We run handling and machine-tending cells at customers' sites and pay for every repair ourselves.
We need a six-axis collaborative robot arm with a two-finger gripper, to work beside people without a fence.

1. Volume is 2,000 a year. Aim for a purchase price below 25,000 dollars, without the control cabinet.
2. It carries 10 kg at the tool face, gripper included, at any reach.
3. With the tool pointing down, it serves trays at table height up to 950 mm from the centre of its foot.
4. No joint turns slower than 100°/s, and each turns at least 160° either way. Repeatability is ±0.1 mm.
5. It feels contact with a person and stops, to ISO 10218-1 and ISO/TS 15066. It holds its pose when power fails, and one joint at a time can then be freed.
6. The gripper takes parts up to 1.5 kg and 90 mm wide.
7. Other tools must fit: ISO 9409-1-50-4-M6 face, and an 8-pole M12 socket with 24 V 1 A, two inputs and two outputs.
8. The arm is sealed to IP67 and works from 0 to 45 °C.
9. Our cabinet stays. It holds the 200 V motor amplifiers, the 24 V supplies and the stop circuit, and reads the joints over two RS-485 pairs. One power and one signal cable arrive, with 19-pole M27 and M16 plugs. Average draw is 400 W at most.
10. Our tables have four M8 threads on a 220 mm circle, and two 8 mm pins on the same circle, 10° from two opposite threads. The foot with its sockets stays within 280 mm across.
11. Two people lift it into place: 50 kg at most, complete.
12. Our fitters exchange a failed joint on site with hand tools, without soldering or crimping.
13. A light on the arm shows its state.

## Design

## Reach and the torque it costs

1. **Arm lengths.** With the tool down, the gripper holds the wrist axis about 385 mm above the tray. The shoulder axis is 260 mm above the table, and the wrist stands 150 mm to one side. A tray at 950 mm then needs two arms of at least 473 mm: √(950² − 150²) = 938, √(938² + 125²) = 946, halved. I take 540 mm each, so the elbow stays bent at the limit.

2. **Load cases.** The worst is full stretch, with 98 N at 540 + 540 + 160 = 1,240 mm. The links' share comes from estimated masses.

| Joint | Standing load, N m | Motor through gear, N m | Brake at joint, N m |
|---|---|---|---|
| J2 | 98 × 1.24 + 122 = 244 | 3.2 × 121 × 0.7 = 271 | 3.5 × 121 = 424 |
| J3 | 98 × 0.70 + 41 = 110 | 1.7 × 101 × 0.7 = 120 | 1.8 × 101 = 182 |
| J4 | 98 × 0.22 + 5 = 27 | 0.5 × 101 × 0.8 = 40 | 0.6 × 101 = 61 |

J5 and J6 carry less than J4 and share its motor. J1 carries no weight about its axis, but J2's 244 N m tilt its bearing, so it gets the same drive.

3. **Upper arm beside the shoulder.** It lies 200 mm beside J1, and the elbow brings the forearm back over the foot. With both arms in one plane, the forearm would stop against the upper arm. Here, once J4 has turned the wrist away from the upper arm, it folds past with 200 − 77 − 51 = 72 mm between them, until its end nears the shoulder.

## Drives without play, with room for wires

4. **Strain wave gears.** One arc minute of play is 0.36 mm at 1,240 mm, over three times the repeatability asked. That rules out ordinary planetary gears. Direct drive would need 244 N m from the motor itself, 76 times what J2's motor gives. Sizes are 32 for J1 and J2, 25 for J3, 20 for J4 and 17 for J5 and J6. At 2,500 rpm, J2 turns 2,500 × 6 / 121 = 124°/s.

5. **J4 is sized by bending.** Forearm, wrist and payload tilt its bearing with an estimated 165 N m at J3's peak torque. Size 20 allows 187, a catalogue value to be confirmed.

6. **Feeling contact.** Motor current also contains gear friction. At 30% loss, J2 could hide 0.3 × 244 / 1.24 = 59 N at the tool. So each joint has a torque sensor after the gear: a 42CrMo4 hat with a wall of about 1 mm. J2's peak torque alone shears the wall with 450,000 / (2π × 43.5² × 0.96) = 39 MPa. Two gauge bridges and two absolute encoders per joint report on separate channels, and the cabinet compares them.

7. **Wires on the axis.** An outside trunk snags, and slip rings add wear. A tube through each drive, 19 or 11 mm in bore, lets the wires only twist. Each brake has its own line, so one joint can be freed.

8. **Housing metals.** The large motor housings are cast iron. An aluminium bore would outgrow its 42 mm bearing by 42 × 11·10⁻⁶ × 40 = 0.018 mm over 40 K, and the fit has 0.01 mm. The small housings are aluminium, because their weight hangs far out; their 27 mm seats open by 0.012 mm. Whether the bearing rings then creep must be worked out before release; if so, the seats need steel liners.

## Hollow links at a price

9. **Cast links.** The price aim decides this. Milling the upper arm from solid would start with about 58 kg of bar, and its long hollow would be hard to reach. Base and links are therefore A356, gravity die cast; the links are poured round sand cores. The upper arm's tube is 104 mm across and 7 mm thick at its waist. J2's peak torque bends it with 450,000 / 48,500 = 9 MPa, so stiffness and pouring set the wall there. The corners, cut open for the covers, are still to be worked out.

10. **Joints between links.** At each joint the drive is screwed to a ledge in one link. The other link is piloted, dowelled and screwed on its torque sensor, the forearm through a hub. At J2, 12 M6 hold 12 × 12 kN × 0.15 × 36 mm = 778 N m by friction, against 450.

11. **Forearm joint.** Screws from inside would have to be driven down the long forearm. Eight M4 lean 25° instead, so a straight driver passes outside the elbow. A two-piece snap ring covers them.

## Keeping water out

12. Five seams have FKM lip seals on ground sleeves. J5's neck is too slim for that, so a U-ring runs on its bearing's outer ring. Covers, lid and connector box sit on closed-cell foam, 1.5 mm squeezed to 1. Sockets and vent have O-rings.

## Tool, foot and light

13. **Gripper.** It is bought, with a self-locking screw. At 40 N, 1.5 kg needs friction of 14.7 / 80 = 0.18 on its rubber pads, before acceleration. Its own cable runs outside under four straps, because it needs a data line, and the tool socket offers only 24 V, inputs and outputs.

14. **Foot.** A 250 mm aluminium plate joins the base's 170 mm bolt circle to the table's 220 mm. The light sits behind a lens in the shoulder cover. Its 0.02 A would be missing from the tool socket's 1 A, so a jumper on the IO board in the base feeds it from the boards' 24 V line.

## Making

- Base and links: gravity die casting, milling, paint. The upper arm's two drive seats are bored in one clamping.
- Covers, green forearm and wrist rings, lens: injection moulding.
- Housings, shafts, sensors, tubes, hubs and tool end: turning and milling; shafts are hardened and ground.
- Mounting plate, lid and socket plate: laser cut. Connector box: milled.
- Cable brackets: stamped. Gaskets: die cut.
- Bought: gears with crossed roller bearings, frameless motors, brakes, encoder rings, gauges, seals, sockets, gripper.

## Assembly and service

1. Build and test each drive on the bench as a cartridge.
2. Screw J1 into the shoulder; add its ring, seal and the base.
3. Screw J2 and J3 into the upper arm and join it to the shoulder.
4. Add elbow, J4, hub and forearm, then snap the ring over the screws.
5. Add J5, wrist, J6 and tool end.
6. Fit sockets, vent and earth screws. Plug and tie the trunk under the covers; its sections part at every corner.
7. Close tool flange, covers and bottom lid, bolt on the plate and fit the gripper.

For repair, a drive comes out toward its joint once the link on its torque sensor is off. J4 to J6 come with their wires already pinned. Seam seals are renewed each time.

## Check against the brief

- **Price:** not costed yet, which must precede release. Cast links, one motor for three joints and two families of shaft parts serve it.
- **10 kg:** not shown yet. At rest at full stretch J2 has 11% in hand, J3 9%, on estimated masses. Both loads must be worked out from the model's masses; a joint whose load exceeds its motor's torque needs a stronger motor. J3's reserve is used up when the load's centre lies about 100 mm beyond the tool face.
- **Trays at 950 mm:** met, 1,083 mm.
- **Speed:** met, 120°/s at least.
- **Travel:** missed by J2 on a table. The joints themselves turn ±180° at least, but the elbow meets the table at about 110° from upright. J3 cannot pass its folded position, where the forearm meets the shoulder. It still turns 160° either way from straight: with the upper arm upright, the forearm's end is then 2 × 540 × sin 10° = 188 mm from the shoulder's centre, and needs 77 + 51 = 128 mm. J2 needs a pedestal about 320 mm high under the foot: 540 × cos 20° + 64 − 260 = 311 mm. Trays stay in reach at 1,073 mm. Its shape is still to be worked out: its mass must fit the 7 kg in hand, and the elbow must clear it. The sockets reach 253 − 125 = 128 mm from J1's axis and the upper arm comes within 200 − 57 = 143 mm, too near for the plugs. So the sockets need another place too, or J2 still stops short on their side.
- **Repeatability:** to be tested.
- **Contact and standards:** to be tested.
- **Holding and freeing:** holding met by calculation; J3's brake holds 1.65 times its load. Freeing a joint needs 24 V on its brake line, from the cabinet or a release box. When power fails the cabinet's 24 V is gone too, so a battery release box comes with the arm. It plugs into the signal socket in the cable's place and opens one brake at a time, in short pulses, while the arm is held up, as a freed J2 or J3 sinks under its load.
- **Gripper:** 110 mm opening, met with the present one; 1.5 kg in motion to be tested with its successor.
- **Tool face:** met, M6 on a 50 mm circle, 63 mm pilot. **Socket:** met, M12 with 24 V 1 A, two inputs and two outputs; the status light doesn't draw on its 1 A line.
- **IP67, 0 to 45 °C:** to be tested. The gripper itself has only IP54.
- **Cabinet plugs:** met for the arm, missed by the gripper: its cable is a third one and goes to a control box of its own. The gripper must give way to a self-locking IP67 one that runs from the tool socket, without an outside cable. One that opens 90 mm, holds 1.5 kg and takes 1 A at most is still to be found. **400 W:** to be tested.
- **Foot:** met, about 253 mm with sockets; the plate fits the table.
- **Mass:** met without the pedestal, 43 kg.
- **Exchange on site:** no contact is soldered or crimped on the arm, but J4's sensor lead must be potted anew in the forearm hub; the work is to be tried.
- **Light:** met, switched by two outputs of the base's IO board.

Weak spots: peak torques lie close to the gears' limits (450 of 459 N m, 200 of 204 at J3, and 70 of 70 at J5 and J6), so the controller caps current at these peaks. At J5 and J6 the cap must still come down by the spread of the motors' torque. There are no hard stops, so the cabinet limits each joint's travel on both encoder channels: an overrun could tear its 200 V and earth wires. With the release box in the signal cable's place nothing limits the travel, so a freed joint must be moved no further than it takes to free a person. That care alone isn't enough: the box must also read the encoders and shut the brake at the limit. The gripper's outside cable can snag.

The model below has no pedestal, no other place for the sockets, no IP67 gripper and no release box yet. All four hold up its release.

design.py (build123d, millimetres) builds the pieces and their assembly, and ends with product, the parts list, where each made piece names the folder of its shop programs. Its other words: bodies: what moves as one, the first standing still; joins: how the copies of a body hold; joints: a tree, each at 0 in the pose drawn; loops: pins that close a linkage; couples: gears, screws, belts and cables; cables: drawn only; order: each copy with the way it comes from, and how far; show: about six seconds of the product at work; stands: false if it is held, hung or bolted down; mounted: what a wall, door or bench holds; yearly: how many are made in a year; spec: the ratings, loads, sizes and flows of such a product; drives: what moves each axis; tools: tool points with their payload; harnesses: wires and cables with their ends, holds and runs, cut to length; tolerances: datums, sizes and fits that matter, by piece. Part 1 of 4:

FILE: design.py
import functools
import math
from types import SimpleNamespace as Sizes

from build123d import *


# ---------------------------------------------------------------- Skeleton
SHOULDER_H, UPPER_L, FORE_L, WRIST_OFFSET, FLANGE_L = 245, 540, 540, 150, 160
ARM_OFFSET = 200  # the upper arm lies this far beside J1
J1, J2, J3 = 9, 17, -31  # degrees; J3 is the forearm's angle to the floor
J5, J6 = -90 - J3, J1
SEAM_J1, SEAM_J2, SEAM_J3, SEAM_J4, SEAM_J5, SEAM_J6 = 162, 95, 128, 122, 70, 101  # from the corner of the link that houses the drive
SEAM_GAP, GASKET_GAP, FOAM_T = 1, 1, 1.5  # gaskets are closed-cell foam, squeezed by a third
LEDGE_J1, LEDGE_J2, LEDGE_J3, LEDGE_J4, LEDGE_J5, LEDGE_J6 = 118, 51, 87, 88, 55, 68  # where the drives seat
RING_J1, RING_J4, RING_J4_END, RING_J6 = 128, 108, 158, 82  # where the green rings begin and end
FORE_ROOT, ROOT_SPIGOT = 153, 5.5  # where the forearm stands on its hub, under the ring, and how far its spigot reaches into it
SEAL_W, SEAL_STEP, NOSE_L, WEAR_T = 5, 0.5, 7, 1  # a seam's lip seal, the shoulder behind it, the next link's nose inside it
SEAL_LEAD, WEAR_LEAD = 0.7, (0.7, 1.9)  # length of the 30 degree lead-in at a seal's seat; depth and length of the 20 degree cone that opens its lip
THIN_SEAL, THIN_SEAL_LIP, THIN_SEAL_ROOM = (2, 4), 1.2, 4.2  # section and width of the seal of J5, the wall before its groove, the groove's width
O_RING, GLAND, GLAND_W, J5_GLAND_Z = 1.5, 1.15, 2.2, 11  # cord; depth and width of its room; where it lies on the bearing of J5
FINE_O_RING, FACE_DEPTH, FACE_W = 1, 0.75, 4 / 3  # the thinner cord; depth and width of an O-ring's room in a face, in cords

# ---------------------------------------------------------------- Skins: rows of (distance from the corner, radius)
SHOULDER = Sizes(ball=77, full=2.7, blend=26, wall=7, tube=[(0, 77), (138, 76.5)], barrel=[(0, 77), (ARM_OFFSET - SEAM_J2 - SEAM_GAP, 77)],
                 slant=45, cut=0.5, screws=[(-92, 0), (92, 0), (-62, 51), (62, 51)], earth=(0, 66))
ARM_FOOT = Sizes(ball=77, full=2, blend=28, wall=7, tube=[(0, 77), (50, 73), (100, 66), (150, 61), (200, 57), (300, 52.5)], barrel=[(0, 77), (SEAM_J2, 77)],
                 slant=20, cut=25, screws=[(-62, 0), (-10, 61), (76, 34)], earth=(40, 50))
ARM_HEAD = Sizes(ball=63.5, full=2, blend=32, wall=7, tube=[(0, 63.5), (50, 60), (110, 54.5), (165, 52), (215, 52), (240, 52.5)], barrel=[(0, 63.5), (SEAM_J3, 62)],
                 slant=21, cut=23, screws=[(-39, 30), (32, 41)], earth=(13, 46))
ELBOW = Sizes(ball=64, full=2, blend=11, wall=6, tube=[(0, 64), (50, 61.5), (RING_J4, 55), (SEAM_J4, 53)], barrel=[(0, 64), (ARM_OFFSET - SEAM_J3 - SEAM_GAP, 62)],
              slant=25, cut=12, screws=[(-38, 36), (55, 40), (88, 0)], earth=(8, 52))
FOREARM = Sizes(ball=51, full=2, blend=22, wall=5.5, tube=[(0, 51), (45, 49), (100, 45.5), (180, 43), (240, 43), (320, 45.5), (FORE_L - RING_J4_END, 50), (FORE_L - FORE_ROOT + ROOT_SPIGOT, 50.5)],
                barrel=[(0, 51), (35, 47.5), (SEAM_J5, 43.5)], slant=23, cut=7, screws=[(-28, 31), (38, 32)], earth=(5, 41))
WRIST = Sizes(ball=55, full=2, blend=30, wall=5, tube=[(0, 55), (40, 51), (RING_J6, 45.5), (SEAM_J6, 44)], barrel=[(0, 55), (40, 49.5), (WRIST_OFFSET - SEAM_J5 - SEAM_GAP, 43.5)],
              slant=45, cut=0.5, screws=[(-17, 44), (45, 27)], earth=(12, 44))
CORNERS = {"shoulder": SHOULDER, "arm foot": ARM_FOOT, "arm head": ARM_HEAD, "elbow": ELBOW, "forearm": FOREARM, "wrist": WRIST}
OVERRUN = 4  # a skin runs on past each mouth, which is then faced
RIM_T, RIM_W, LAND, LUG_R, LUG_H = 6, 1.5, 3.5, 6.2, 12.5  # the flange inside a cover opening, the least wall under its gasket, its lugs with blind threads
LIMITER_D, LIMITER_HOLE = 6, 5.92  # knurled sleeves that carry the cover screws' load
COVER_WALL, WELL_R, WELL_FLOOR, DRAFT = 2.5, 4, 3, 1
LENS_L, LENS_W, LENS_FOOT, LENS_DRAFT, LENS_BOND = 112, 21, 45, 3, 0.1
LIGHT_L, LIGHT_W, LIGHT_Z, LIGHT_SCREWS = 50, 44, 64, [(0, 17), (0, -17)]  # the board under the lens
LIP_J1, LIP_J4, LIP_J6, LIP_J4_L = 73, 51.5, 42.5, 8  # radii that the rings sit on
ELBOW_NOSE_R, SLEEVE_R, HUB_R, ROOT_BORE, ROOT_T, HUB_DOWEL_R = 47.5, 47, 35, 32.5, 14, 41.5  # the elbow's mouth; radii, thickness and dowel of the forearm's flange
ROOT_SCREWS, ROOT_SCREW, ROOT_SCREW_R, ROOT_LEAN, ROOT_GRIP = 8, (4, 14), 40.6, 25, 5  # count and size, radius in the flange's face, lean, and the hub under each head
SNAP_W, SNAP_R, BARB = 6, 51, 0.7  # slots and barbs that hold the forearm ring

# ---------------------------------------------------------------- Base
PLATE_R, PLATE_T, PLATE_BOLT_R, PLATE_SINK, PLATE_EDGE = 125, 15, 110, 8.5, 1
FOOT_R, FOOT_H, NECK_R, BASE_BOLT_R, BOLT_SEAT, SCALLOP_R, WASHER_T = 95, 20, 72.5, 85, 22, 9, 1.6
BASE_H = SHOULDER_H - SEAM_J1 - SEAM_GAP
BASE_ROOM_R = 68
LID_R, LID_T, LID_RECESS, LID_SCREW_R, LID_GASKET_R = 78.5, 1.5, 4, 75, 72
PAD_X, BOX_W, BOX_H, BOX_L, BOX_Z, BOX_WALL = 83, 70, 62, 24, 37, 3
BOX_STEP, BOX_SCREWS = (14, 7), [(x, y) for x in (-29, 29) for y in (-25, 25)]
WINDOW, WINDOW_Z = (50, 20), 33  # from the box into the base
BOX_ROOM, BOX_REBATE = (60, 32, 2), 3.5  # width, height and rise of its middle; the gasket's seat round it
POWER_SOCKET, SIGNAL_SOCKET = Sizes(at=(-14, 2), thread=25, d=27, key=30), Sizes(at=(17, 2), thread=16, d=22, key=22)

# ---------------------------------------------------------------- Drives, with z = 0 on the ledge and +z toward the output
EDGE, PLAY, SLIP, PRESS, BOND = 0.4, 0.015, 0.04, 0.006, 0.03  # lead-in; on the radius: clearance of a short pilot and of a long one, interference, bond line
GEAR_PLAY, SEAT_PLAY, FILM = 0.005, 0.03, 0.01  # on the radius: the pilots that centre the gear, and the bearings' bores; a link's bore over the drive's size; retaining compound
PILOT, SPIGOT, COLLAR, SPRING_GAP, END_PLAY, FLAT = 3, 3, 1.5, 1, 0.1, 1.4
SEAL_RELIEF = 0.05  # on the radius: the shaft seal's track lies under the front bearing's bore, and within the seal's h11
CIRCLIP_T, CIRCLIP_W, GROOVE_W, GROOVE_DEPTH = 0.6, 1.6, 0.7, 0.3
CHIP_H, AIR_GAP, TRACK_T, TRACK_L = 0.9, 0.4, 1.4, 6  # an encoder's reader, its gap to the ring, the ring's thickness, alone and with the output's hub
TRACK_SCREW_L, TRACK_SCREW_IN, TRACK_SET = 6, 2.3, 0.5  # a hub's set screw, how far that lies from its back, and how far the hub can slide either way
RISER, TALL_RISER, IO_POST, IO_POST_X, BOARD_T, SHEET_T = 12, 40, 6, 26, 1.6, 1.5
TOWER_W, TOWER_T, BRAKE_PLUG_TURN = 10, 8.2, 149  # the sockets of stator and brake
GAUGE_SLOT, GAUGE_OUT, GAUGE_MARGIN, GAUGE_TAB, DOWEL = (15, 8), 5.2, 1.2, 6, 4  # the gauge lead's plug passes the slot
CLIP_X, CLIP_OFF, CLIP_H, CLIP_W, CLIP_TIE, CUSHION_T, CUSHION_L = 18, 4.5, 13, 8, 9, 1, 7  # cable brackets, and the rubber under their ties
BUSH_T, BUSH_L, BUSH_RIM = 0.5, 4, 1.5  # the bushes in the mouths of a cable tube
IO_R, IO_W, IO_HOLE_R = 30.5, 46, 9.5
MOUNT_H = 4.5  # tie mounts lie just inside a cover opening: corner, distance from it, turn away from the cover's side
MOUNTS = {"low": ("arm foot", 150, 0), "high": ("arm head", 130, 0), "fore": ("forearm", 125, 0), "gauge": ("forearm", 100, 110)}


def kit(**sizes):
    """What the drives with one size of shaft share, with the heights of the motor's encoder hub over its tracks worked out."""
    k = Sizes(**sizes)
    shield = k.post - CHIP_H - AIR_GAP
    k.hub_back, k.hub_end = shield - k.brake_l - TRACK_SET - 0.2, shield - 12
    k.tail = k.hub_back - 2 * TRACK_SCREW_IN
    k.steady_z = k.tail - TRACK_SET - 0.2 - k.steady.bearing_w
    return k


# tracks: the radii of an encoder ring's nonius and master tracks, whose poles are 1.28 wide; steady: the ball bearing in which the output's ring runs
LARGE = kit(name="Large", journal=15, bore=12, bearing="6806", bearing_r=21, bearing_w=7, shoulder=16.5, lip=19, seal_r=20, seal_w=4, nose=13, nose_seal_r=17, nose_seal_w=4,
            tube=(9.5, 11), tube_seat=10.75, brake_l=17, brake_screw=25, pole_pairs=64, tracks=(22.5, 26.1), track_bore=18, track_r=27.5,
            steady=Sizes(bearing="6705", journal=12.5, bearing_r=16, bearing_w=4), post=25, post_r=41.5, board_r=46, board_hole=18.5, lean=15)
SMALL = kit(name="Small", journal=10, bore=7, bearing="6704", bearing_r=13.5, bearing_w=4, shoulder=11.2, lip=12.2, seal_r=13, seal_w=4, nose=8.5, nose_seal_r=11.5, nose_seal_w=3,
            tube=(5.5, 6.5), tube_seat=6.25, brake_l=14, brake_screw=20, pole_pairs=32, tracks=(9.45, 13.05), track_bore=8, track_r=14.5,
            steady=Sizes(bearing="6702", journal=7.5, bearing_r=10.5, bearing_w=4), post=27, post_r=28.3, board_r=32.5, board_hole=7.9, lean=22.5)
# Each brake holds at least 1.6 times its joint's worst standing load, and stops it within the gear's peak torque.
LARGE_BRAKE = Sizes(name="Large brake", kit=LARGE, r=37, screw_r=33.5, holds=3.5, watts=7, grams=(370, 55))
MIDDLE_BRAKE = Sizes(name="Middle brake", kit=LARGE, r=34.5, screw_r=31, holds=1.8, watts=6, grams=(290, 45))
SMALL_BRAKE = Sizes(name="Small brake", kit=SMALL, r=24, screw_r=21, holds=0.6, watts=4, grams=(105, 15))


def drive_size(**sizes):
    """One size of drive, with the heights of its stack worked out."""
    j = Sizes(**{"motor_size": sizes["name"], **sizes})
    j.ring_z = j.flange_t + j.brim_t
    j.ring_top = j.ring_z + j.ring_w
    j.spline_z = j.ring_top + 1
    j.sensor_z = j.spline_z + j.spline_t
    j.out_z = j.sensor_z + j.hat_h
    j.back_z = j.out_z + j.floor_t
    j.seal_z = j.kit.bearing_w + SPRING_GAP + 2
    j.hub_z = j.seal_z + j.kit.seal_w
    j.seat_r, j.body_r, j.stack_z = j.r + SEAT_PLAY, j.stator_r + 7, -1 - j.winding
    j.ledge_r, j.tower_r, j.shield_screw_r = j.body_r + 1.5, j.body_r - 3.6, j.body_r - 3.5
    j.rear_z = j.stack_z - j.stack - j.winding - 1 - SPIGOT
    j.shield_z = j.rear_z - j.shield_t
    j.brake_z, j.board_z = j.shield_z - j.kit.brake_l, j.shield_z - j.kit.post
    j.track_z, j.outer_track_z = j.board_z + CHIP_H + AIR_GAP, j.board_z - BOARD_T - CHIP_H - AIR_GAP
    j.tail_z, j.stop_z, j.tube_z = j.track_z + j.kit.tail, j.track_z + j.kit.hub_end + TRACK_SET, j.outer_track_z - TRACK_L - 0.6
    j.crown_z, j.boss_z, j.boss_r = j.out_z - j.crown_t, j.out_z + SPIGOT, j.kit.tube[1] + 1.2
    j.nose_z = j.crown_z + j.kit.nose_seal_w
    j.land_r, j.seam_r = j.r - SEAL_W - WEAR_T, j.r + SEAL_STEP
    return j


# rated: the motor's lasting torque through the gear, at 70% (the large sizes) or 80%. The gears allow a mean of 281, 140, 64 and 51 N m, and peaks of 459, 204, 107 and 70.
SIZE_32 = drive_size(name="32", kit=LARGE, brake=LARGE_BRAKE, ratio=120, r=71, mount_r=66, screw=5, count=12, mount_l=40, keep_l=30, ledge_t=14, flange_t=8, brim_t=4, ring_w=20, race_r=58,
                     cup_r=40, spline_r=55, spline_t=14, sensor_count=12, sensor_screw_r=50, sensor_screw_l=30, hat_brim=5, hat_r=44, hat_h=24, crown_t=9,
                     link_r=36, link_screw=6, link_count=12, link_l=20, floor_t=12, stator_r=50, gap_r=35, stack=19, winding=6, shield_t=7,
                     motor=3.2, rpm=2500, rated=270, peak=450, speed=120, amps=2.9, gear_grams=(220, 380, 430), race_grams=(770, 760), motor_grams=(770, 370))
SIZE_25 = drive_size(name="25", kit=LARGE, brake=MIDDLE_BRAKE, ratio=100, r=55, mount_r=51, screw=4, count=12, mount_l=35, keep_l=25, ledge_t=14, flange_t=7, brim_t=3, ring_w=16, race_r=45,
                     cup_r=32, spline_r=42.5, spline_t=10, sensor_count=12, sensor_screw_r=38.5, sensor_screw_l=25, hat_brim=4, hat_r=34, hat_h=22, crown_t=9,
                     link_r=27, link_screw=5, link_count=12, link_l=16, floor_t=9, stator_r=38, gap_r=27, stack=17, winding=5, shield_t=7,
                     motor=1.7, rpm=3200, rated=120, peak=200, speed=180, amps=1.9, gear_grams=(100, 160, 165), race_grams=(360, 300), motor_grams=(370, 135))
# Forearm, wrist and payload tilt the bearing of J4 with 83 N m at rest, 131 in a brake stop and 165 at the peak torque of J3. Size 20 allows 187; it has the wrist's motor.
SIZE_20 = drive_size(name="20", kit=SMALL, brake=SMALL_BRAKE, ratio=100, r=45, mount_r=42, screw=3, count=12, mount_l=30, keep_l=22, ledge_t=12.5, flange_t=6, brim_t=3, ring_w=14, race_r=38,
                     cup_r=25.5, spline_r=35, spline_t=8, sensor_count=16, sensor_screw_r=31, sensor_screw_l=20, hat_brim=4, hat_r=27, hat_h=19, crown_t=8,
                     link_r=21, link_screw=5, link_count=8, link_l=16, floor_t=8, stator_r=25, gap_r=16.5, stack=14, winding=4, shield_t=7, motor_size="17",
                     motor=0.5, rpm=3500, rated=40, peak=70, speed=180, amps=0.7, gear_grams=(72, 85, 100), race_grams=(190, 220), motor_grams=(125, 45))
SIZE_17 = drive_size(name="17", kit=SMALL, brake=SMALL_BRAKE, ratio=100, r=40, mount_r=37, screw=3, count=8, mount_l=30, keep_l=20, ledge_t=12.5, flange_t=6, brim_t=3, ring_w=13, race_r=33,
                     cup_r=21.5, spline_r=30, spline_t=7, sensor_count=8, sensor_screw_r=27, sensor_screw_l=20, hat_brim=3, hat_r=23, hat_h=17, crown_t=7,
                     link_r=18, link_screw=4, link_count=6, link_l=14, floor_t=7, stator_r=25, gap_r=16.5, stack=14, winding=4, shield_t=7,
                     motor=0.5, rpm=3500, rated=40, peak=70, speed=180, amps=0.7, gear_grams=(55, 45, 65), race_grams=(150, 170), motor_grams=(125, 45))
DRIVE_SIZES = (SIZE_32, SIZE_25, SIZE_20, SIZE_17)

# ---------------------------------------------------------------- Tool end, with z = 0 on the ledge of J6
TOOL_R, TOOL_ROOM_R, FLANGE_SCREW_R = 43.5, 35, 39
TOOL_Z, FACE_Z = SEAM_J6 + SEAM_GAP - LEDGE_J6, FLANGE_L - LEDGE_J6
TOOL_TOP, FLANGE_STEP, FLANGE_BEVEL, PORT_Z = FACE_Z - 14, FACE_Z - 8, 1.2, FACE_Z - 31
LEAD_ROOM_R, LEAD_ROOM_H = 20.5, 4.5  # in the back of the flange, for the leads' bends over their plugs
MARK_W, MARK_L, MARK_DEPTH = 1.5, 4, 0.5  # the zero mark of J6
PORT_FLAT, PORT_D, PORT_STEM, PORT_SCREW, VENT_FLAT, VENT_D = 42.5, 10, 7, 12.5, 43, 6
PORT_PLATE, PORT_PLATE_T = (33, 18, 5), 2.5  # length, width and corners of the black plate under the tool socket
ISO_PILOT_R, ISO_RECESS_R, ISO_CIRCLE_R = 31.5, 15.75, 25  # ISO 9409-1-50-4-M6, with three more threads

# ---------------------------------------------------------------- Gripper, with z = 0 on the flange, and its cable
CHANGER_T, GRIPPER_T, GRIPPER_L, LINK_L, OPEN = 14, 36, 132, 55, 41
OUTER_PIVOT, INNER_PIVOT, PIN_R = (17.2, 106), (7.7, 122.5), 2
CABLE_R, STRAP_W, STRAP_T = 3, 25, 1.5
STRAPS = {"Lower arm strap": ("arm foot", 160, 200), "Upper arm strap": ("arm foot", 410, 200),  # corner, distance from it, turn of the cable
          "Rear forearm strap": ("forearm", 335, 30), "Front forearm strap": ("forearm", 115, 45)}


# ================================================================ Features
def polar(r, degrees):
    return r * math.cos(math.radians(degrees)), r * math.sin(math.radians(degrees))


def circle_of(r, count, first=None):
    """Points evenly spaced on a circle; they straddle the X axis unless the first one's angle is given."""
    return [polar(r, (180 / count if first is None else first) + 360 * k / count) for k in range(count)]


def frame(origin, z, x):
    return Plane(origin, x_dir=x, z_dir=z).location


def stepped(outside, inside, edge=EDGE, bevels=None):
    """The section of a turned piece, its edges broken. Both lists rise: z, radius, z, radius, ... z. bevels: the depth and length of other chamfers, by their corners."""
    corners = lambda s: [(s[k], s[k + end]) for k in range(1, len(s), 2) for end in (-1, 1)]
    ring, points = [Vector(p) for p in corners(outside) + corners(inside)[::-1]], []
    for a, b, c in zip(ring[-1:] + ring, ring, ring[1:] + ring[:1]):
        size = min(edge, 0.6 * (a - b).length, 0.6 * (c - b).length)
        depth, length = (bevels or {}).get((b.X, b.Y), (size, size))
        convex = (b - a).cross(c - b).Z > 0 and b.X > 0 and depth
        points += [b + (p - b).normalized() * (length if p.X == b.X else depth) for p in (a, c)] if convex else [b]
    return [(round(p.X, 4), round(p.Y, 4)) for p in points]


def section(points):
    with BuildSketch(Plane.XZ, mode=Mode.PRIVATE) as sketch:
        Polygon(*points, align=None)
    return sketch.sketch


def turned(points, mode=Mode.ADD, arc=360):
    revolve(section(points), Axis.Z, arc, mode=mode)


def sleeve(bore, r, z0, z1, edge=0.3, mode=Mode.ADD):
    turned(stepped([z0, r, z1], [z0, bore, z1], edge), mode)


def disc(r, z0, z1, at=Location(), mode=Mode.ADD):
    with Locations(at * Pos(0, 0, (z0 + z1) / 2)):
        Cylinder(r, abs(z1 - z0), rotation=(0, 0, 7), mode=mode)


def block(x, y, z, at=Location(), mode=Mode.ADD):
    with Locations(at * Pos(sum(x) / 2, sum(y) / 2, sum(z) / 2)):
        Box(*(abs(b - a) for a, b in (x, y, z)), mode=mode)


def holes(kind, d, points, top, depth, through=True):
    """A group of holes down from z = top: "drill", "flat" (a counterbore), "ream" or "tap"."""
    return Sizes(kind=kind, d=d, points=points, top=top, depth=depth, through=through)


PITCH = {3: 0.5, 4: 0.7, 5: 0.8, 6: 1, 8: 1.25, 10: 0.75, 16: 1, 25: 1.5}


def drilled(groups, at=Location()):
    """Cuts groups of holes; a blind thread is drilled 3 pitches deeper."""
    for h in groups:
        steps = [(h.d, h.depth + 0.01 * h.through)]
        if h.kind == "tap" and not h.through:
            steps.append((h.d - PITCH[h.d], h.depth + 3 * PITCH[h.d]))
        for d, depth in steps:
            with Locations(*(at * Pos(x, y, h.top + 0.5 - depth / 2) for x, y in h.points)):
                Cylinder(d / 2, depth + 1, rotation=(0, 0, 7), mode=Mode.SUBTRACT)


def threads(groups, at=Location()):
    """The tapped ones among groups of holes, as a list for the product."""
    return [{"male": False, "d": h.d, "pitch": PITCH[h.d], "from": spot(at, x, y, h.top), "to": spot(at, x, y, h.top - h.depth)}
            for h in groups if h.kind == "tap" for x, y in h.points]


def spot(at, x=0, y=0, z=0):
    return [round(v, 4) for v in (at * Pos(x, y, z)).position]


def way(at, x=0, y=0, z=0):
    return [round(v, 7) for v in ((at * Pos(x, y, z)).position - at.position).normalized()]


FLIP = Rot(180, 0, 0)


# ================================================================ Skins
def radius_at(rows, x):
    """The radius at x on a smooth curve through rows of (distance, radius), which leaves the ball level."""
    x = min(max(x, 0), rows[-1][0])
    rates = [(b[1] - a[1]) / (b[0] - a[0]) for a, b in zip(rows, rows[1:])]
    slopes = [0, *(2 * p * q / (p + q) if p * q > 0 else 0 for p, q in zip(rates, rates[1:])), rates[-1] / 2]
    k = next(k for k in range(len(rates)) if x <= rows[k + 1][0])
    step = rows[k + 1][0] - rows[k][0]
    t = (x - rows[k][0]) / step
    return rows[k][1] + step * t * (rates[k] * t * (3 - 2 * t) + (1 - t) * ((1 - t) * slopes[k] - t * slopes[k + 1]))


def height_over(c, x, y, z):
    """How far a point stands over the skin of corner c: a tube along X and a barrel along Y, with a ball outside and a blend inside."""
    if x <= 0 and y <= 0:
        return math.hypot(((-x) ** c.full + (-y) ** c.full) ** (1 / c.full), z) - c.ball
    tube, barrel = math.hypot(y, z) - radius_at(c.tube, x), math.hypot(x, z) - radius_at(c.barrel, y)
    if x <= 0 or y <= 0:
        return tube if x > 0 else barrel
    blend = c.blend * min(x * y / c.ball ** 2, 1)
    return min(tube, barrel) - max(blend - abs(tube - barrel), 0) ** 2 / (4 * blend)


def outline(c, plane, depth, count=30):
    """Points of the plane, from its +X round over +Y to -X, that lie depth under the skin of corner c."""
    points, start = [], tuple(plane.origin)
    for k in range(count + 1):
        u, v = polar(1, 180 * k / count)
        ray, reach, step = tuple(plane.x_dir * u + plane.y_dir * v), 0, 16
        while step > 1e-4:
            if height_over(c, *(p + w * (reach + step) for p, w in zip(start, ray))) < -depth:
                reach += step
            else:
                step /= 2
        points.append((reach * u, reach * v))
    return points


def stations(c, length):
    """(distance, lean) of the sections along a leg: they fan out from the mitre until they stand square."""
    fan, leans = min(1.7 * c.ball, c.barrel[-1][0] + 20), [math.tan(math.radians(a)) for a in range(42, -1, -3)]
    if length < 200:
        return [(length * (1 - lean), lean) for lean in leans]
    rows = [(fan * (1 - lean), lean) for lean in leans if lean > 0.5]
    rows += [(fan * f, (1.5 - f) ** 2 / 2) for f in (0.56, 0.63, 0.7, 0.8, 0.9, 1, 1.1, 1.2, 1.35, 1.5)]
    count = round((length - 1.5 * fan) / 16)
    return rows + [(1.5 * fan + (length - 1.5 * fan) * (k + 1) / count, 0) for k in range(count)]


def sections(c, depth, overrun=OVERRUN):
    """The upper halves of the sections of corner c, from the barrel's mouth to the tube's end."""
    cuts = [((0, y, 0), (1, lean, 0)) for y, lean in stations(c, c.barrel[-1][0] + OVERRUN)][::-1]
    cuts += [((0, 0, 0), (1, 1, 0)), *(((x, 0, 0), (lean, 1, 0)) for x, lean in stations(c, c.tube[-1][0] + overrun))]
    planes = [Plane(at, x_dir=across, z_dir=(across[1], -across[0], 0)) for at, across in cuts]
    return [[p.from_local_coords(q) for q in outline(c, p, depth)] for p in planes]


@functools.cache
def skin(link, depth=0.0):
    """A link's outer body, lofted through its sections and mirrored, or the room that lies depth inside it."""
    if link == "upper arm":
        rows = sections(ARM_FOOT, depth, 0) + [[Vector(UPPER_L - p.X, p.Y, p.Z) for p in row] for row in sections(ARM_HEAD, depth, 0)[-2::-1]]
    else:
        rows = sections(CORNERS[link], depth)
    upper = Face.make_surface_from_array_of_points(rows, tol=0.05, min_deg=3, max_deg=3)
    rims = [min(upper.edges(), key=lambda e: (e @ 0.5 - row[len(row) // 2]).length) for row in (rows[0], rows[-1])]
    return Solid(Shell([upper, upper.mirror(Plane.XY), *(Face(Wire([rim, rim.mirror(Plane.XY)])) for rim in rims)]))


# ================================================================ Covers
HEAD = Pos(UPPER_L, 0, 0) * Rot(0, 180, 0)  # the upper arm's second corner


def link_of(corner):
    return "upper arm" if corner.startswith("arm") else corner


def cover_plane(c):
    """The slanted face of a corner; its X runs toward the tube."""
    along, out = polar(1, c.slant)
    return Plane((-out * c.cut, -along * c.cut, 0), x_dir=(along, -out, 0), z_dir=(-out, -along, 0))


def cover_face(corner):
    """That face in its link's coordinates."""
    return (HEAD if corner == "arm head" else Location()) * cover_plane(CORNERS[corner]).location


def cover_screws(corner):
    return [(x, side * y) for x, y in CORNERS[corner].screws for side in ((1, -1) if y else (1,))]


def cover_holes(corner):
    return [holes("tap", 4, cover_screws(corner) + earth_screws(corner), 0, RIM_T + 2, through=False)]


def rim_points(corner, z, depth):
    half = outline(CORNERS[corner], cover_plane(CORNERS[corner]).offset(z), depth)
    return half + [(x, -y) for x, y in half[-2:0:-1]]


def earth_screws(corner):
    """One for the earth wire that arrives, and one for that which goes on"""
    x, y = CORNERS[corner].earth
    return [(x, y), (x, -y)][:1 if corner == "wrist" else 2]


def lugs(corner, earth=True):
    """A place at each cover screw and earth screw, with X toward the nearest wall."""
    rim = rim_points(corner, 0, 0)
    walls = [(p, min(rim, key=lambda q: math.dist(p, q) + (100 * abs(q[1]) if p[1] == 0 else 0))) for p in cover_screws(corner) + earth_screws(corner) * earth]
    return [Pos(x, y) * Rot(0, 0, math.degrees(math.atan2(v - y, u - x))) for (x, y), (u, v) in walls]


def lug(r):
    with BuildSketch(mode=Mode.PRIVATE) as sketch:
        SlotCenterPoint((15, 0), (0, 0), 2 * r)
    return sketch.sketch


def oval(points):
    return Face(Wire([Edge.make_spline([Vector(p) for p in points], periodic=True)]))


@functools.cache
def opening(corner, earth=True):
    """The hand hole under a cover, with a lug at each screw"""
    places, shape = lugs(corner, earth), lug(LUG_R)
    with BuildSketch(mode=Mode.PRIVATE) as sketch:
        add(oval([min(pair, key=lambda p: math.hypot(*p)) for pair in zip(rim_points(corner, -RIM_T, CORNERS[corner].wall + RIM_W), rim_points(corner, 0, LAND))]))
        add([at * shape for at in places], mode=Mode.SUBTRACT)
    return sketch.sketch


@functools.cache
def dome(corner, depth=0.0, foot=0.0):
    """What the gasket's upper face cuts off the skin, in the cover's coordinates."""
    with BuildPart(mode=Mode.PRIVATE) as part:
        block((-130, 150), (-100, 100), (foot, 100))
        add((cover_face(corner) * Pos(0, 0, GASKET_GAP)).inverse() * skin(link_of(corner), depth), mode=Mode.INTERSECT)
    return part.part


def taper(r, z0, z1, x=0, y=0, draft=DRAFT):
    return Solid.make_cone(r, r + (z1 - z0) * math.tan(math.radians(draft)), z1 - z0, Plane((x, y, z0), x_dir=(0.6, 0.8, 0)))


def cover_bosses(corner):
    """The walls round the screw wells, which run into the rim where it is near, and the shoulder cover's two posts for the light board."""
    r, height = WELL_R + 2, 70
    ends = [lug(r).wire(), Pos(0, 0, height) * lug(r + height * math.tan(math.radians(DRAFT))).wire()]
    rim = rim_points(corner, 0, COVER_WALL)
    bosses = [taper(r, 0, height, *p) if min(math.dist(p, q) for q in rim) > r + 4 else at * Solid.make_loft(ends, ruled=True) for p, at in zip(cover_screws(corner), lugs(corner))]
    if corner == "shoulder":
        bosses += [taper(2.9, LIGHT_Z, 90, x, y).cut(taper(1.2, LIGHT_Z - 1, LIGHT_Z + 12, x, y, -0.5)) for x, y in LIGHT_SCREWS]
    return bosses


def cover_wells(corner):
    return [taper(WELL_R, WELL_FLOOR, 70, x, y) for x, y in cover_screws(corner)]


def lens_slot(play=0.0):
    """The wedge in which the lens sits; it narrows outward."""
    height = 50
    with BuildPart(mode=Mode.PRIVATE) as part:
        for z, less in ((LENS_FOOT, play), (LENS_FOOT + height, play + height * math.tan(math.radians(LENS_DRAFT)))):
            with BuildSketch(Plane.XY.offset(z)):
                SlotOverall(LENS_L - 2 * less, LENS_W - 2 * less)
        loft(ruled=True)
    return part.part


def cover_room(corner):
    with BuildPart(mode=Mode.PRIVATE) as part:
        add(dome(corner, COVER_WALL, -1))
        add(cover_bosses(corner), mode=Mode.SUBTRACT)
    return part.part


def make_cover(corner):
    with BuildPart() as part:
        add(dome(corner))
        add(cover_room(corner), mode=Mode.SUBTRACT)
        add(cover_wells(corner), mode=Mode.SUBTRACT)
        drilled([holes("drill", LIMITER_HOLE, cover_screws(corner), WELL_FLOOR, WELL_FLOOR)])
        if corner == "shoulder":
            add(lens_slot(), mode=Mode.SUBTRACT)
    return part.part


def make_lens():
    with BuildPart() as part:
        add(lens_slot(LENS_BOND))
        add(dome("shoulder"), mode=Mode.INTERSECT)
        add(dome("shoulder", COVER_WALL, -1), mode=Mode.SUBTRACT)
    return part.part


def make_gasket(corner):
    with BuildPart() as part:
        extrude(oval(rim_points(corner, GASKET_GAP / 2, 0.3)), FOAM_T, dir=(0, 0, 1))
        extrude(opening(corner, earth=False), FOAM_T, dir=(0, 0, 1), mode=Mode.SUBTRACT)
        drilled([holes("drill", LIMITER_D, cover_screws(corner), FOAM_T, FOAM_T)])
    return part.part


# ================================================================ Links
def seat(j, origin, z, cable):
    """Where a drive sits in its link, turned so that its sockets lie clear of the cable's way."""
    return frame(origin, z, cable) * Rot(0, 0, -j.kit.lean)


X, Y, Z = Vector(1, 0, 0), Vector(0, 1, 0), Vector(0, 0, 1)
# seat: the drive in the link that houses it; out: the same place in the link that its sensor is screwed to; mouth: the link's face over the ledge;
# pocket: the room round the sensor; pad: the cast stock on a floor, in which its screws are spot-faced; riser: the post under the rear cable bracket
AXES = {
    "J1": Sizes(size=SIZE_32, house="shoulder", driven="base", mouth=SHOULDER.tube[-1][0] - LEDGE_J1, seam=SEAM_J1 - LEDGE_J1, pocket=62, pad=0, riser=LARGE.post,
                seat=seat(SIZE_32, X * LEDGE_J1, X, Z) * Rot(0, 0, -LARGE.lean), out=frame(Z * (SHOULDER_H - LEDGE_J1), -Z, X)),
    "J2": Sizes(size=SIZE_32, house="upper arm", driven="shoulder", mouth=SEAM_J2 - LEDGE_J2, seam=SEAM_J2 - LEDGE_J2, pocket=62, pad=1, riser=RISER,
                seat=seat(SIZE_32, Y * LEDGE_J2, Y, X), out=frame(Y * (ARM_OFFSET - LEDGE_J2), -Y, -X)),
    "J3": Sizes(size=SIZE_25, house="upper arm", driven="elbow", mouth=SEAM_J3 - LEDGE_J3, seam=SEAM_J3 - LEDGE_J3, pocket=46.5, pad=1, riser=TALL_RISER,
                seat=HEAD * seat(SIZE_25, Y * LEDGE_J3, Y, X), out=frame(Y * (ARM_OFFSET - LEDGE_J3), -Y, -X)),
    "J4": Sizes(size=SIZE_20, house="elbow", driven="forearm", mouth=SEAM_J4 - LEDGE_J4, seam=SEAM_J4 - LEDGE_J4, pocket=37.5, pad=0, riser=RISER,
                seat=seat(SIZE_20, X * LEDGE_J4, X, Y), out=frame(X * (FORE_L - LEDGE_J4), -X, Y)),
    "J5": Sizes(size=SIZE_17, house="forearm", driven="wrist", mouth=SEAM_J5 - LEDGE_J5, seam=SEAM_J5 - LEDGE_J5, pocket=40.8, pad=1, riser=RISER,
                seat=seat(SIZE_17, Y * LEDGE_J5, Y, X), out=frame(Y * (WRIST_OFFSET - LEDGE_J5), -Y, -X)),
    "J6": Sizes(size=SIZE_17, house="wrist", driven="tool", mouth=WRIST.tube[-1][0] - LEDGE_J6, seam=SEAM_J6 - LEDGE_J6, pocket=32.5, pad=0, riser=LARGE.post,
                seat=seat(SIZE_17, X * LEDGE_J6, X, Y), out=Location()),
}
CLEAR = {3: 3.4, 4: 4.5, 5: 5.5, 6: 6.6, 8: 9}
WASHERS = {4: (9, 0.8), 5: (10, 1), 6: (12, 1.6)}  # ISO 10673: across, thick
HUB_Z = FORE_ROOT - LEDGE_J4
SEALED_MOUTHS = ("J2", "J3", "J4", "J6")  # here the seam's seal sits in the link that houses the drive


def ledge_holes(j):
    return [holes("tap", j.screw, circle_of(j.mount_r, j.count), 0, j.mount_l - j.ring_top + 1, through=False)]


def floor_holes(name):
    """The holes in the floor that is screwed to a torque sensor, seen from the sensor (turned over by FLIP)."""
    j, depth = AXES[name].size, AXES[name].size.floor_t + AXES[name].pad
    small = ([] if name == "J4" else [(CLIP_X, 0)]) + ([(IO_POST_X, 0), (-IO_POST_X, 0)] if name == "J1" else [])
    groups = [holes("drill", CLEAR[j.link_screw], circle_of(j.link_r, j.link_count), -j.out_z, depth), holes("drill", DOWEL + 0.1, [(-j.link_r, 0)], -j.out_z, depth)]
    groups += [holes("tap", 3, small, -j.out_z, depth)] if small else []
    return groups + ([holes("tap", 3, [(IO_POST_X, 0), (-IO_POST_X, 0)], PILOT - j.out_z, PILOT + depth)] if name == "J6" else [])


def spot_faces(name):
    """The seats of the screws' washers on the cored side of a floor."""
    a, j = AXES[name], AXES[name].size
    return [holes("flat", WASHERS[j.link_screw][0] + 1, circle_of(j.link_r, j.link_count), j.back_z + a.pad, a.pad, through=False)] if a.pad else []


def gauge_slot(name, at=Location()):
    j = AXES[name].size
    with BuildSketch(Plane(at).offset(j.out_z - PILOT - 1), mode=Mode.PRIVATE) as sketch:
        with Locations((0, j.hat_r + GAUGE_OUT)):
            SlotOverall(*GAUGE_SLOT)
    extrude(sketch.sketch, PILOT + j.floor_t + AXES[name].pad + 2, dir=way(at, z=1), mode=Mode.SUBTRACT)


def bored(points, at):
    """Cuts a mouth: a section about the Z of that place."""
    add(at * Rot(0, 0, 7) * Solid.revolve(section(points).face(), 360, Axis.Z), mode=Mode.SUBTRACT)


def mouth(r, z, reach, lead=EDGE):
    """The end of a mouth's section: a lead-in and the faced rim."""
    return [(r, z - lead), (r + EDGE, z), (reach, z), (reach, z + OVERRUN + 1), (0, z + OVERRUN + 1)]


def groove(r, z, width, at):
    bored([(0, z), (r, z), (r, z + width), (0, z + width)], at)


def drive_seat(name, c):
    """Bore, ledge and threads for a drive, and the seat of the seam's seal"""
    a, j, reach = AXES[name], AXES[name].size, c.ball + 3
    rim = mouth(j.seat_r, a.mouth, reach)
    if name in SEALED_MOUTHS:
        rim = [(j.seat_r, a.mouth - SEAL_W), (j.seam_r, a.mouth - SEAL_W), *mouth(j.seam_r, a.mouth, reach, SEAL_LEAD)]
    bored([(0, -j.ledge_t - 0.5), (j.ledge_r, -j.ledge_t - 0.5), (j.ledge_r, 0), (j.seat_r, 0), *rim], a.seat)
    drilled(ledge_holes(j), a.seat)
    if name == "J5":
        groove(j.r + GLAND, J5_GLAND_Z, GLAND_W, a.seat)


def sensor_seat(name, c):
    """Pocket, pilot and floor for a torque sensor, and the nose that reaches into the seam's seal; at J5 the seal sits here instead, in a closed groove"""
    a, j = AXES[name], AXES[name].size
    at, bore, back, face, reach = a.out * FLIP, j.boss_r + 0.3, -j.back_z - a.pad - 0.5, -a.seam - SEAM_GAP, c.ball + 3
    if name == "J5":
        groove(j.r + THIN_SEAL[0], face - THIN_SEAL_LIP - THIN_SEAL_ROOM, THIN_SEAL_ROOM, at)
        rim = mouth(a.pocket, face, reach)
    else:
        tip = face + NOSE_L
        disc(j.land_r + 1, face - 1, tip + 0.5, at)
        bored([(j.land_r, face), (reach, face), (reach, tip + 1), (j.land_r - EDGE - 1, tip + 1), (j.land_r, tip - EDGE)], at)
        rim = mouth(a.pocket, tip, reach)
    bored([(0, back), (bore, back), (bore, -j.out_z), (j.hat_r, -j.out_z), (j.hat_r, PILOT - j.out_z), (a.pocket, PILOT - j.out_z), *rim], at)
    drilled(floor_holes(name), at)
    drilled(spot_faces(name), a.out)
    gauge_slot(name, a.out)


def lip(r, x):
    """Cuts a tube's end down to radius r from x on, for a ring to lie flush."""
    bored([(r, x), (r + 15, x), (r + 15, x + 50), (r, x + 50)], frame((0, 0, 0), X, Y))


def corners_of(link):
    return [corner for corner in CORNERS if link_of(corner) == link]


@functools.cache
def link_room(link):
    """The hollow that the sand core leaves: it stops at ledges, floors and the rims and lugs under the covers"""
    first = CORNERS[corners_of(link)[0]]
    with BuildPart(mode=Mode.PRIVATE) as part:
        add(skin(link, first.wall))
        for name, a in AXES.items():
            reach = (ARM_HEAD if name == "J3" else first).ball + 1
            if a.house == link:
                disc(reach, -a.size.ledge_t, 80, a.seat, Mode.SUBTRACT)
            if a.driven == link:
                disc(reach if name == "J4" else a.size.r + 7, 0, HUB_Z + ROOT_T if name == "J4" else a.size.back_z + a.pad, a.out, Mode.SUBTRACT)
        for corner in corners_of(link):
            block((-130, 170), (-100, 100), (-RIM_T, 100), cover_face(corner), Mode.SUBTRACT)
            add([cover_face(corner) * at * Solid.extrude(lug(LUG_R - 0.3).face(), (0, 0, -LUG_H)) for at in lugs(corner)], mode=Mode.SUBTRACT)
        if link == "wrist":  # two lugs are relieved for the drive
            disc(SIZE_17.body_r + 1, SIZE_17.shield_z - 3, -SIZE_17.ledge_t - 1, AXES["J6"].seat)
    return part.part


def shell(link):
    """A link's hollow body with its cover openings."""
    add(skin(link))
    for corner in corners_of(link):
        block((-130, 170), (-100, 100), (0, 100), cover_face(corner), Mode.SUBTRACT)
    add(link_room(link), mode=Mode.SUBTRACT)
    for corner in corners_of(link):
        at = cover_face(corner)
        extrude(at * Pos(0, 0, -RIM_T - 0.5) * opening(corner), RIM_T + 1, dir=way(at, z=1), mode=Mode.SUBTRACT)
        drilled(cover_holes(corner), at)


def make_shoulder():
    with BuildPart() as part:
        shell("shoulder")
        drive_seat("J1", SHOULDER)
        sensor_seat("J2", SHOULDER)
        lip(LIP_J1, RING_J1)
    return part.part


def make_upper_arm():
    with BuildPart() as part:
        shell("upper arm")
        drive_seat("J2", ARM_FOOT)
        drive_seat("J3", ARM_HEAD)
    return part.part


def make_elbow():
    with BuildPart() as part:
        shell("elbow")
        drive_seat("J4", ELBOW)
        sensor_seat("J3", ELBOW)
        lip(LIP_J4, RING_J4)
        lip(ELBOW_NOSE_R, RING_J4 + LIP_J4_L)
        with BuildSketch(Plane.YZ.offset(RING_J4)):
            for side in (1, -1):
                SlotCenterPoint((side * (SNAP_R + 5), 0), (side * SNAP_R, 0), SNAP_W)
        extrude(amount=LIP_J4_L, mode=Mode.SUBTRACT)
    return part.part


# The screws of the forearm's flange lean, so that a straight driver passes the elbow; the dowel takes the place that faces the upper arm. Z points from the flange's face to the head
ROOT_PLACES = [Rot(0, 0, 360 * (n + 1) / (ROOT_SCREWS + 1)) * Pos(ROOT_SCREW_R, 0, HUB_Z) * Rot(0, 180 - ROOT_LEAN, 0) for n in range(ROOT_SCREWS)]
ROOT_SPOT = 1.1  # each slanted thread is spotted this deep, so that its drill starts true
ROOT_THREAD = [holes("drill", CLEAR[ROOT_SCREW[0]], [(0, 0)], ROOT_SPOT, 2 * ROOT_SPOT, through=False), holes("tap", ROOT_SCREW[0], [(0, 0)], -ROOT_SPOT, 8.2, through=False)]
ROOT_DOWEL_HOLE = [holes("drill", DOWEL + 0.1, [(HUB_DOWEL_R, 0)], -HUB_Z, 6, through=False)]


def make_forearm():
    out, reach, r = AXES["J4"].out, FOREARM.ball + 3, HUB_R - PLAY
    inner, tip = -HUB_Z - ROOT_T - 0.5, ROOT_SPIGOT - HUB_Z
    with BuildPart() as part:
        shell("forearm")
        drive_seat("J5", FOREARM)
        bored([(0, inner), (ROOT_BORE, inner), *mouth(ROOT_BORE, tip, reach)], out * FLIP)
        bored([(r, -HUB_Z), (reach, -HUB_Z), (reach, tip + SEAL_LEAD), (r - 2 * EDGE, tip + SEAL_LEAD), (r, tip - SEAL_LEAD)], out * FLIP)
        lip(SLEEVE_R, FORE_L - RING_J4_END)
        drilled(ROOT_DOWEL_HOLE, out * FLIP)
        for at in ROOT_PLACES:
            drilled(ROOT_THREAD, out * at)
    return part.part


def make_wrist():
    with BuildPart() as part:
        shell("wrist")
        drive_seat("J6", WRIST)
        sensor_seat("J5", WRIST)
        lip(LIP_J6, RING_J6)
    return part.part


def nosed_section(name, outside, inside):
    """The section of a turned piece that sits on a torque sensor: nose, pocket, pilot and floor, and the two lists that go on from there."""
    a, j = AXES[name], AXES[name].size
    face = a.seam + SEAM_GAP
    return stepped([face - NOSE_L, j.land_r, face, *outside], [face - NOSE_L, a.pocket, j.out_z - PILOT, j.hat_r, j.out_z, j.boss_r + 0.3, j.back_z, *inside])


HUB_SECTION = nosed_section("J4", [SLEEVE_R, HUB_Z], [HUB_R, HUB_Z - GLAND_W, HUB_R + GLAND, HUB_Z])
HUB_DOWEL_HOLE = [holes("ream", DOWEL - 0.02, [(HUB_DOWEL_R, 0)], HUB_Z, 7.5, through=False)]
HUB_SCREW_HOLE = [holes("flat", WASHERS[ROOT_SCREW[0]][0] + 1, [(0, 0)], ROOT_GRIP + 22, 22, through=False), holes("drill", CLEAR[ROOT_SCREW[0]], [(0, 0)], ROOT_GRIP, ROOT_GRIP + ROOT_SPOT)]


def make_forearm_hub():
    """The forearm is bolted on its face. At 4.5 kN each the screws press with 33 kN, which holds 450 N m of bending shut, against 150 at most"""
    with BuildPart() as part:
        turned(HUB_SECTION)
        drilled(floor_holes("J4"), FLIP)
        drilled(HUB_DOWEL_HOLE)
        gauge_slot("J4")
        for at in ROOT_PLACES:
            drilled(HUB_SCREW_HOLE, at)
    return part.part


def ring_sizes(name):
    """A green ring from its wide end: length, outside radii at both ends and half way, and its inside as (radius, z)."""
    if name == "base":
        # It is of aluminium and carries the seal of J1. The ground ring of the bearing centres it while its bond sets, and the drive passes through it
        j, length, step = SIZE_32, SEAM_J1 - RING_J1, SHOULDER.tube[-1][0] - RING_J1 + 0.3
        return length, (76.5, 75.4, 73), [(LIP_J1 + BOND + EDGE, 0), (LIP_J1 + BOND, EDGE), (LIP_J1 + BOND, step), (j.seat_r + EDGE, step), (j.seat_r, step + EDGE),
                                          (j.seat_r, length - SEAL_W), (j.seam_r, length - SEAL_W), (j.seam_r, length - SEAL_LEAD), (j.seam_r + EDGE, length)]
    if name == "wrist":
        length = SEAM_J6 - RING_J6
        return length, (45.5, 44.8, 44.3), [(LIP_J6 + 0.25, 0), (LIP_J6 + 0.05, length)]
    length, step = RING_J4_END - RING_J4 - 0.5, LIP_J4_L + 0.3
    return length, (55, 52.4, 50), [(LIP_J4 + 0.15, 0), (LIP_J4, step), (LIP_J4 - 1, step), (SLEEVE_R + 1, length)]


def ring_body(name):
    length, (wide, middle, narrow), inside = ring_sizes(name)
    with BuildSketch(Plane.XZ, mode=Mode.PRIVATE) as sketch:
        with BuildLine():
            ThreePointArc((wide, 0), (middle, length / 2), (narrow, length))
            Polyline((wide, 0), *inside, (narrow, length))
        make_face()
    revolve(sketch.sketch, Axis.Z)


def make_ring(name):
    with BuildPart() as part:
        ring_body(name)
    return part.part


def make_forearm_ring():
    """One of two halves; a barb at each edge snaps into a slot of the elbow."""
    with BuildPart() as part:
        ring_body("forearm")
        for side in (1, -1):
            turn = Rot(0, 0, 90 - 90 * side)
            foot, top = (Wire.make_polygon([(x, side * y, z) for x, y in ((LIP_J4 - BARB - more, -1), (LIP_J4 + 1, -1), (LIP_J4 + 1, SNAP_W / 2 - 0.25 + more), (LIP_J4 - BARB - more, SNAP_W / 2 - 0.25 + more))])
                         for z, more in ((0, 0), (LIP_J4_L + 0.5, 0.15)))
            add(turn * Solid.make_loft([foot, top], ruled=True))
        block((-60, 60), (-60, 0), (-5, 60), Pos(0, 0.05, 0) * Rot(-0.5, 0, 0), Mode.SUBTRACT)
    return part.part


# ================================================================ Base
PAD = frame((-PAD_X, 0, BOX_Z), -X, -Y)  # the face for the connector box; its Y is up
BASE_BOLTS, LID_SCREWS = circle_of(BASE_BOLT_R, 4), circle_of(LID_SCREW_R, 6)

BASE_FLOOR = SHOULDER_H - LEDGE_J1 - SIZE_32.back_z
EARTH, LUG_T, LOCK_WASHER_T = [(-25, -46), (25, -46)], 0.8, 0.5  # the earth screws, seen from below
BASE_UNDER_HOLES = [holes("tap", 3, LID_SCREWS, -LID_RECESS, 7, through=False), holes("tap", 4, EARTH, -BASE_FLOOR, 9, through=False),
                    holes("drill", CLEAR[8], BASE_BOLTS, 0, BOLT_SEAT)]
PAD_HOLES = [holes("tap", 4, BOX_SCREWS, 0, 9.5, through=False)]
PLATE_BOLTS, PLATE_PINS = circle_of(PLATE_BOLT_R, 4, 60), circle_of(PLATE_BOLT_R, 2, 50)
PLATE_HOLES = [holes("tap", 8, BASE_BOLTS, PLATE_T, PLATE_T), holes("flat", 15, PLATE_BOLTS, PLATE_T, PLATE_SINK, through=False),
               holes("drill", CLEAR[8], PLATE_BOLTS, PLATE_T, PLATE_T), holes("drill", 8, PLATE_PINS, PLATE_T, PLATE_T)]


def make_mounting_plate():
    with BuildPart() as part:
        disc(PLATE_R, 0, PLATE_T)
        chamfer(part.edges().sort_by(Axis.Z)[-1], PLATE_EDGE)
        drilled(PLATE_HOLES)
    return part.part


def base_body(stock=0):
    """The flared bell with the pad for the connector box; stock stands on the faces that are milled."""
    with BuildPart(mode=Mode.PRIVATE) as part:
        with BuildSketch(Plane.XZ):
            with BuildLine():
                flare = ThreePointArc((FOOT_R - 0.7, FOOT_H), (79, 42), (NECK_R + 0.5, 68))
                Polyline(flare @ 1, (NECK_R - 0.25, BASE_H + NOSE_L + stock), (0, BASE_H + NOSE_L + stock), (0, -stock), (FOOT_R, -stock), flare @ 0)
            make_face()
        revolve(axis=Axis.Z)
        half, top = BOX_W / 2 + 0.5, BOX_Z + BOX_H / 2 + 0.5
        with BuildSketch(Plane.YZ.offset(-50)):
            Polygon((-half - 2, 1), (half + 2, 1), (half, top), (-half, top), align=None)
        extrude(amount=50 - PAD_X - 3.8)
        block((-60, 60), (-60, 60), (0, 30), PAD * Pos(0, 0, 1.2 * stock) * Rot(-0.75 * stock, 0, 0), Mode.SUBTRACT)
    return part.part


def base_room(stock=0):
    return [(0, -5), (BASE_ROOM_R, -5), (BASE_ROOM_R - (BASE_FLOOR - stock + 5) * math.tan(math.radians(2.5)), BASE_FLOOR - stock), (0, BASE_FLOOR - stock)]


def make_base():
    with BuildPart() as part:
        add(base_body())
        turned(base_room(), Mode.SUBTRACT)
        disc(LID_R + 0.5, -1, LID_RECESS, mode=Mode.SUBTRACT)
        disc(LID_GASKET_R + 0.2, 0, LID_RECESS + GASKET_GAP, mode=Mode.SUBTRACT)
        sensor_seat("J1", SHOULDER)
        with BuildSketch(Plane.XY.offset(BOLT_SEAT)):
            with PolarLocations(BASE_BOLT_R + 10, 4, 45):
                SlotCenterToCenter(20, 2 * SCALLOP_R)
        extrude(amount=BASE_H, mode=Mode.SUBTRACT)
        with BuildSketch(Plane(PAD)):
            with Locations((0, WINDOW_Z - BOX_Z)):
                RectangleRounded(*WINDOW, 7)
        extrude(amount=-24, mode=Mode.SUBTRACT)
        drilled(BASE_UNDER_HOLES, FLIP)
        drilled(PAD_HOLES, PAD)
    return part.part


def make_bottom_lid():
    with BuildPart() as part:
        disc(LID_R, 0, LID_T)
        drilled([holes("drill", CLEAR[3], LID_SCREWS, LID_T, LID_T)])
    return part.part


def make_lid_gasket():
    with BuildPart() as part:
        sleeve(BASE_ROOM_R, LID_GASKET_R, 0, FOAM_T, 0)
    return part.part


BOX_SEAT = BOX_L - BOX_STEP[1]
BOX_HOLES = [holes("flat", 8, [p for p in BOX_SCREWS if p[1] > 0], BOX_L, BOX_STEP[1], through=False), holes("drill", CLEAR[4], BOX_SCREWS, BOX_SEAT, BOX_SEAT),
             *(holes("tap", s.thread, [s.at], BOX_L, BOX_WALL + 2) for s in (POWER_SOCKET, SIGNAL_SOCKET))]


def box_room(more=0):
    """Width, height and corner of the room in the box, or of a line that lies so much outside it."""
    return BOX_ROOM[0] + 2 * more, BOX_ROOM[1] + 2 * more, 7 + more


def make_connector_box():
    with BuildPart() as part:
        with BuildSketch():
            RectangleRounded(BOX_W, BOX_H, 6)
        extrude(amount=BOX_L)
        block((-BOX_W, BOX_W), (-BOX_H, BOX_STEP[0] - BOX_H / 2), (BOX_SEAT, BOX_L), mode=Mode.SUBTRACT)
        for more, depth in ((0, BOX_L - BOX_WALL - 2), (BOX_REBATE, GASKET_GAP)):
            with BuildSketch():
                with Locations((0, BOX_ROOM[2])):
                    RectangleRounded(*box_room(more))
            extrude(amount=depth, mode=Mode.SUBTRACT)
        drilled(BOX_HOLES)
    return part.part


def make_box_gasket():
    with BuildPart() as part:
        with BuildSketch():
            with Locations((0, BOX_ROOM[2])):
                RectangleRounded(*box_room(BOX_REBATE - 0.2))
                RectangleRounded(*box_room(), mode=Mode.SUBTRACT)
        extrude(amount=FOAM_T)
    return part.part


# ================================================================ Tool end
TOOL_SECTION = nosed_section("J6", [TOOL_R, TOOL_TOP], [TOOL_ROOM_R, TOOL_TOP - GLAND_W, TOOL_ROOM_R + GLAND, TOOL_TOP])
PORT, VENT = frame((0, -PORT_FLAT, PORT_Z), -Y, Z), frame((0, VENT_FLAT, PORT_Z), Y, Z)
PORT_PAD, VENT_PAD = PORT_PLATE[0] / 2 + 1, 6  # half the length of the socket's flat; radius of the vent's spot face
FLANGE_SCREWS = circle_of(FLANGE_SCREW_R, 8)
TOOL_END_HOLES = [holes("tap", 3, FLANGE_SCREWS, TOOL_TOP, 6.5, through=False)]
PORT_SCREWS = [(PORT_SCREW, 0), (-PORT_SCREW, 0)]
PORT_HOLES = [holes("flat", PORT_D + 2 * FACE_W * O_RING, [(0, 0)], 0, FACE_DEPTH * O_RING, through=False), holes("drill", PORT_D + 0.2, [(0, 0)], 0, 9), holes("tap", 3, PORT_SCREWS, 0, 4.3, through=False)]
VENT_HOLES = [holes("flat", 2 * VENT_PAD, [(0, 0)], 1, 1, through=False), holes("tap", VENT_D, [(0, 0)], 0, 8.5)]
PORT_PLATE_HOLES = [holes("tap", PORT_D, [(0, 0)], PORT_PLATE_T, PORT_PLATE_T), holes("drill", CLEAR[3], PORT_SCREWS, PORT_PLATE_T, PORT_PLATE_T)]


def make_tool_end():
    with BuildPart() as part:
        turned(TOOL_SECTION)
        drilled(floor_holes("J6"), FLIP)
        gauge_slot("J6")
        drilled(TOOL_END_HOLES)
        disc(MARK_W / 2, TOOL_Z - 1, TOOL_Z + MARK_L, Pos(MARK_DEPTH - TOOL_R - MARK_W / 2, 0), Mode.SUBTRACT)
        block((-PORT_PAD, PORT_PAD), (-15, 15), (0, 5), PORT, Mode.SUBTRACT)
        drilled(PORT_HOLES, PORT)
        drilled(VENT_HOLES, VENT)
    return part.part


def make_socket_plate():
    """One O-ring seals the socket on it, another seals it on the tool end."""
    with BuildPart() as part:
        with BuildSketch():
            RectangleRounded(*PORT_PLATE)
        extrude(amount=PORT_PLATE_T)
        drilled(PORT_PLATE_HOLES)
    return part.part


FLANGE_SECTION = stepped([TOOL_TOP - 4, TOOL_ROOM_R - SLIP, TOOL_TOP, TOOL_R, FLANGE_STEP, ISO_PILOT_R, FACE_Z],
                         [TOOL_TOP - 4, TOOL_ROOM_R - 2, TOOL_TOP + 1, LEAD_ROOM_R, TOOL_TOP + LEAD_ROOM_H, 0, FACE_Z - 6, ISO_RECESS_R, FACE_Z],
                         bevels={(TOOL_R, FLANGE_STEP): (FLANGE_BEVEL, FLANGE_BEVEL), (TOOL_ROOM_R - SLIP, TOOL_TOP - 4): (EDGE, SEAL_LEAD)})
FLANGE_HOLES = [holes("flat", 6, FLANGE_SCREWS, FLANGE_STEP, 3.4, through=False), holes("drill", CLEAR[3], FLANGE_SCREWS, FLANGE_STEP - 3.4, 2.6),
                holes("tap", 6, circle_of(ISO_CIRCLE_R, 8, 0)[1:], FACE_Z, 8, through=False), holes("ream", 6, [(ISO_CIRCLE_R, 0)], FACE_Z, 7, through=False)]


def make_tool_flange():
    """ISO 9409-1-50-4-M6."""
    with BuildPart() as part:
        turned(FLANGE_SECTION)
        drilled(FLANGE_HOLES)
    return part.part


def make_o_ring(bore_r, cord=O_RING):
    with BuildPart() as part:
        Torus(bore_r + cord / 2, cord / 2)
    return part.part


# ================================================================ Made pieces of a drive
def housing_section(j):
    k = j.kit
    return stepped([j.rear_z, j.body_r, 0, j.r - PLAY, j.flange_t, j.race_r - GEAR_PLAY, j.flange_t + COLLAR, k.seal_r + 4, j.hub_z],
                   [j.rear_z, j.stator_r + BOND, j.stack_z, j.stator_r - 1.5, 0, k.bearing_r + GEAR_PLAY, k.bearing_w + SPRING_GAP, k.lip, j.seal_z, k.seal_r, j.hub_z])


def housing_front_holes(j):
    return [holes("drill", CLEAR[j.screw], circle_of(j.mount_r, j.count), j.flange_t, j.flange_t), holes("tap", j.screw, circle_of(j.mount_r, 2), j.flange_t, j.flange_t)]


def shield_screws(j):
    """Seen from behind, as all that is placed with FLIP."""
    return circle_of(j.shield_screw_r, 3, 30)


def housing_rear_holes(j):
    return [holes("tap", 3, shield_screws(j), -j.rear_z, 8, through=False)]


SET_SCREW_L, SET_SCREW_HOLE = 6, [holes("tap", 4, [(0, 0)], 0, 7.1)]


def set_screw_place(j):
    """A cup point locks the bonded stator against turning here."""
    return frame((j.body_r, 0, j.stack_z - j.stack / 2), X, Y)
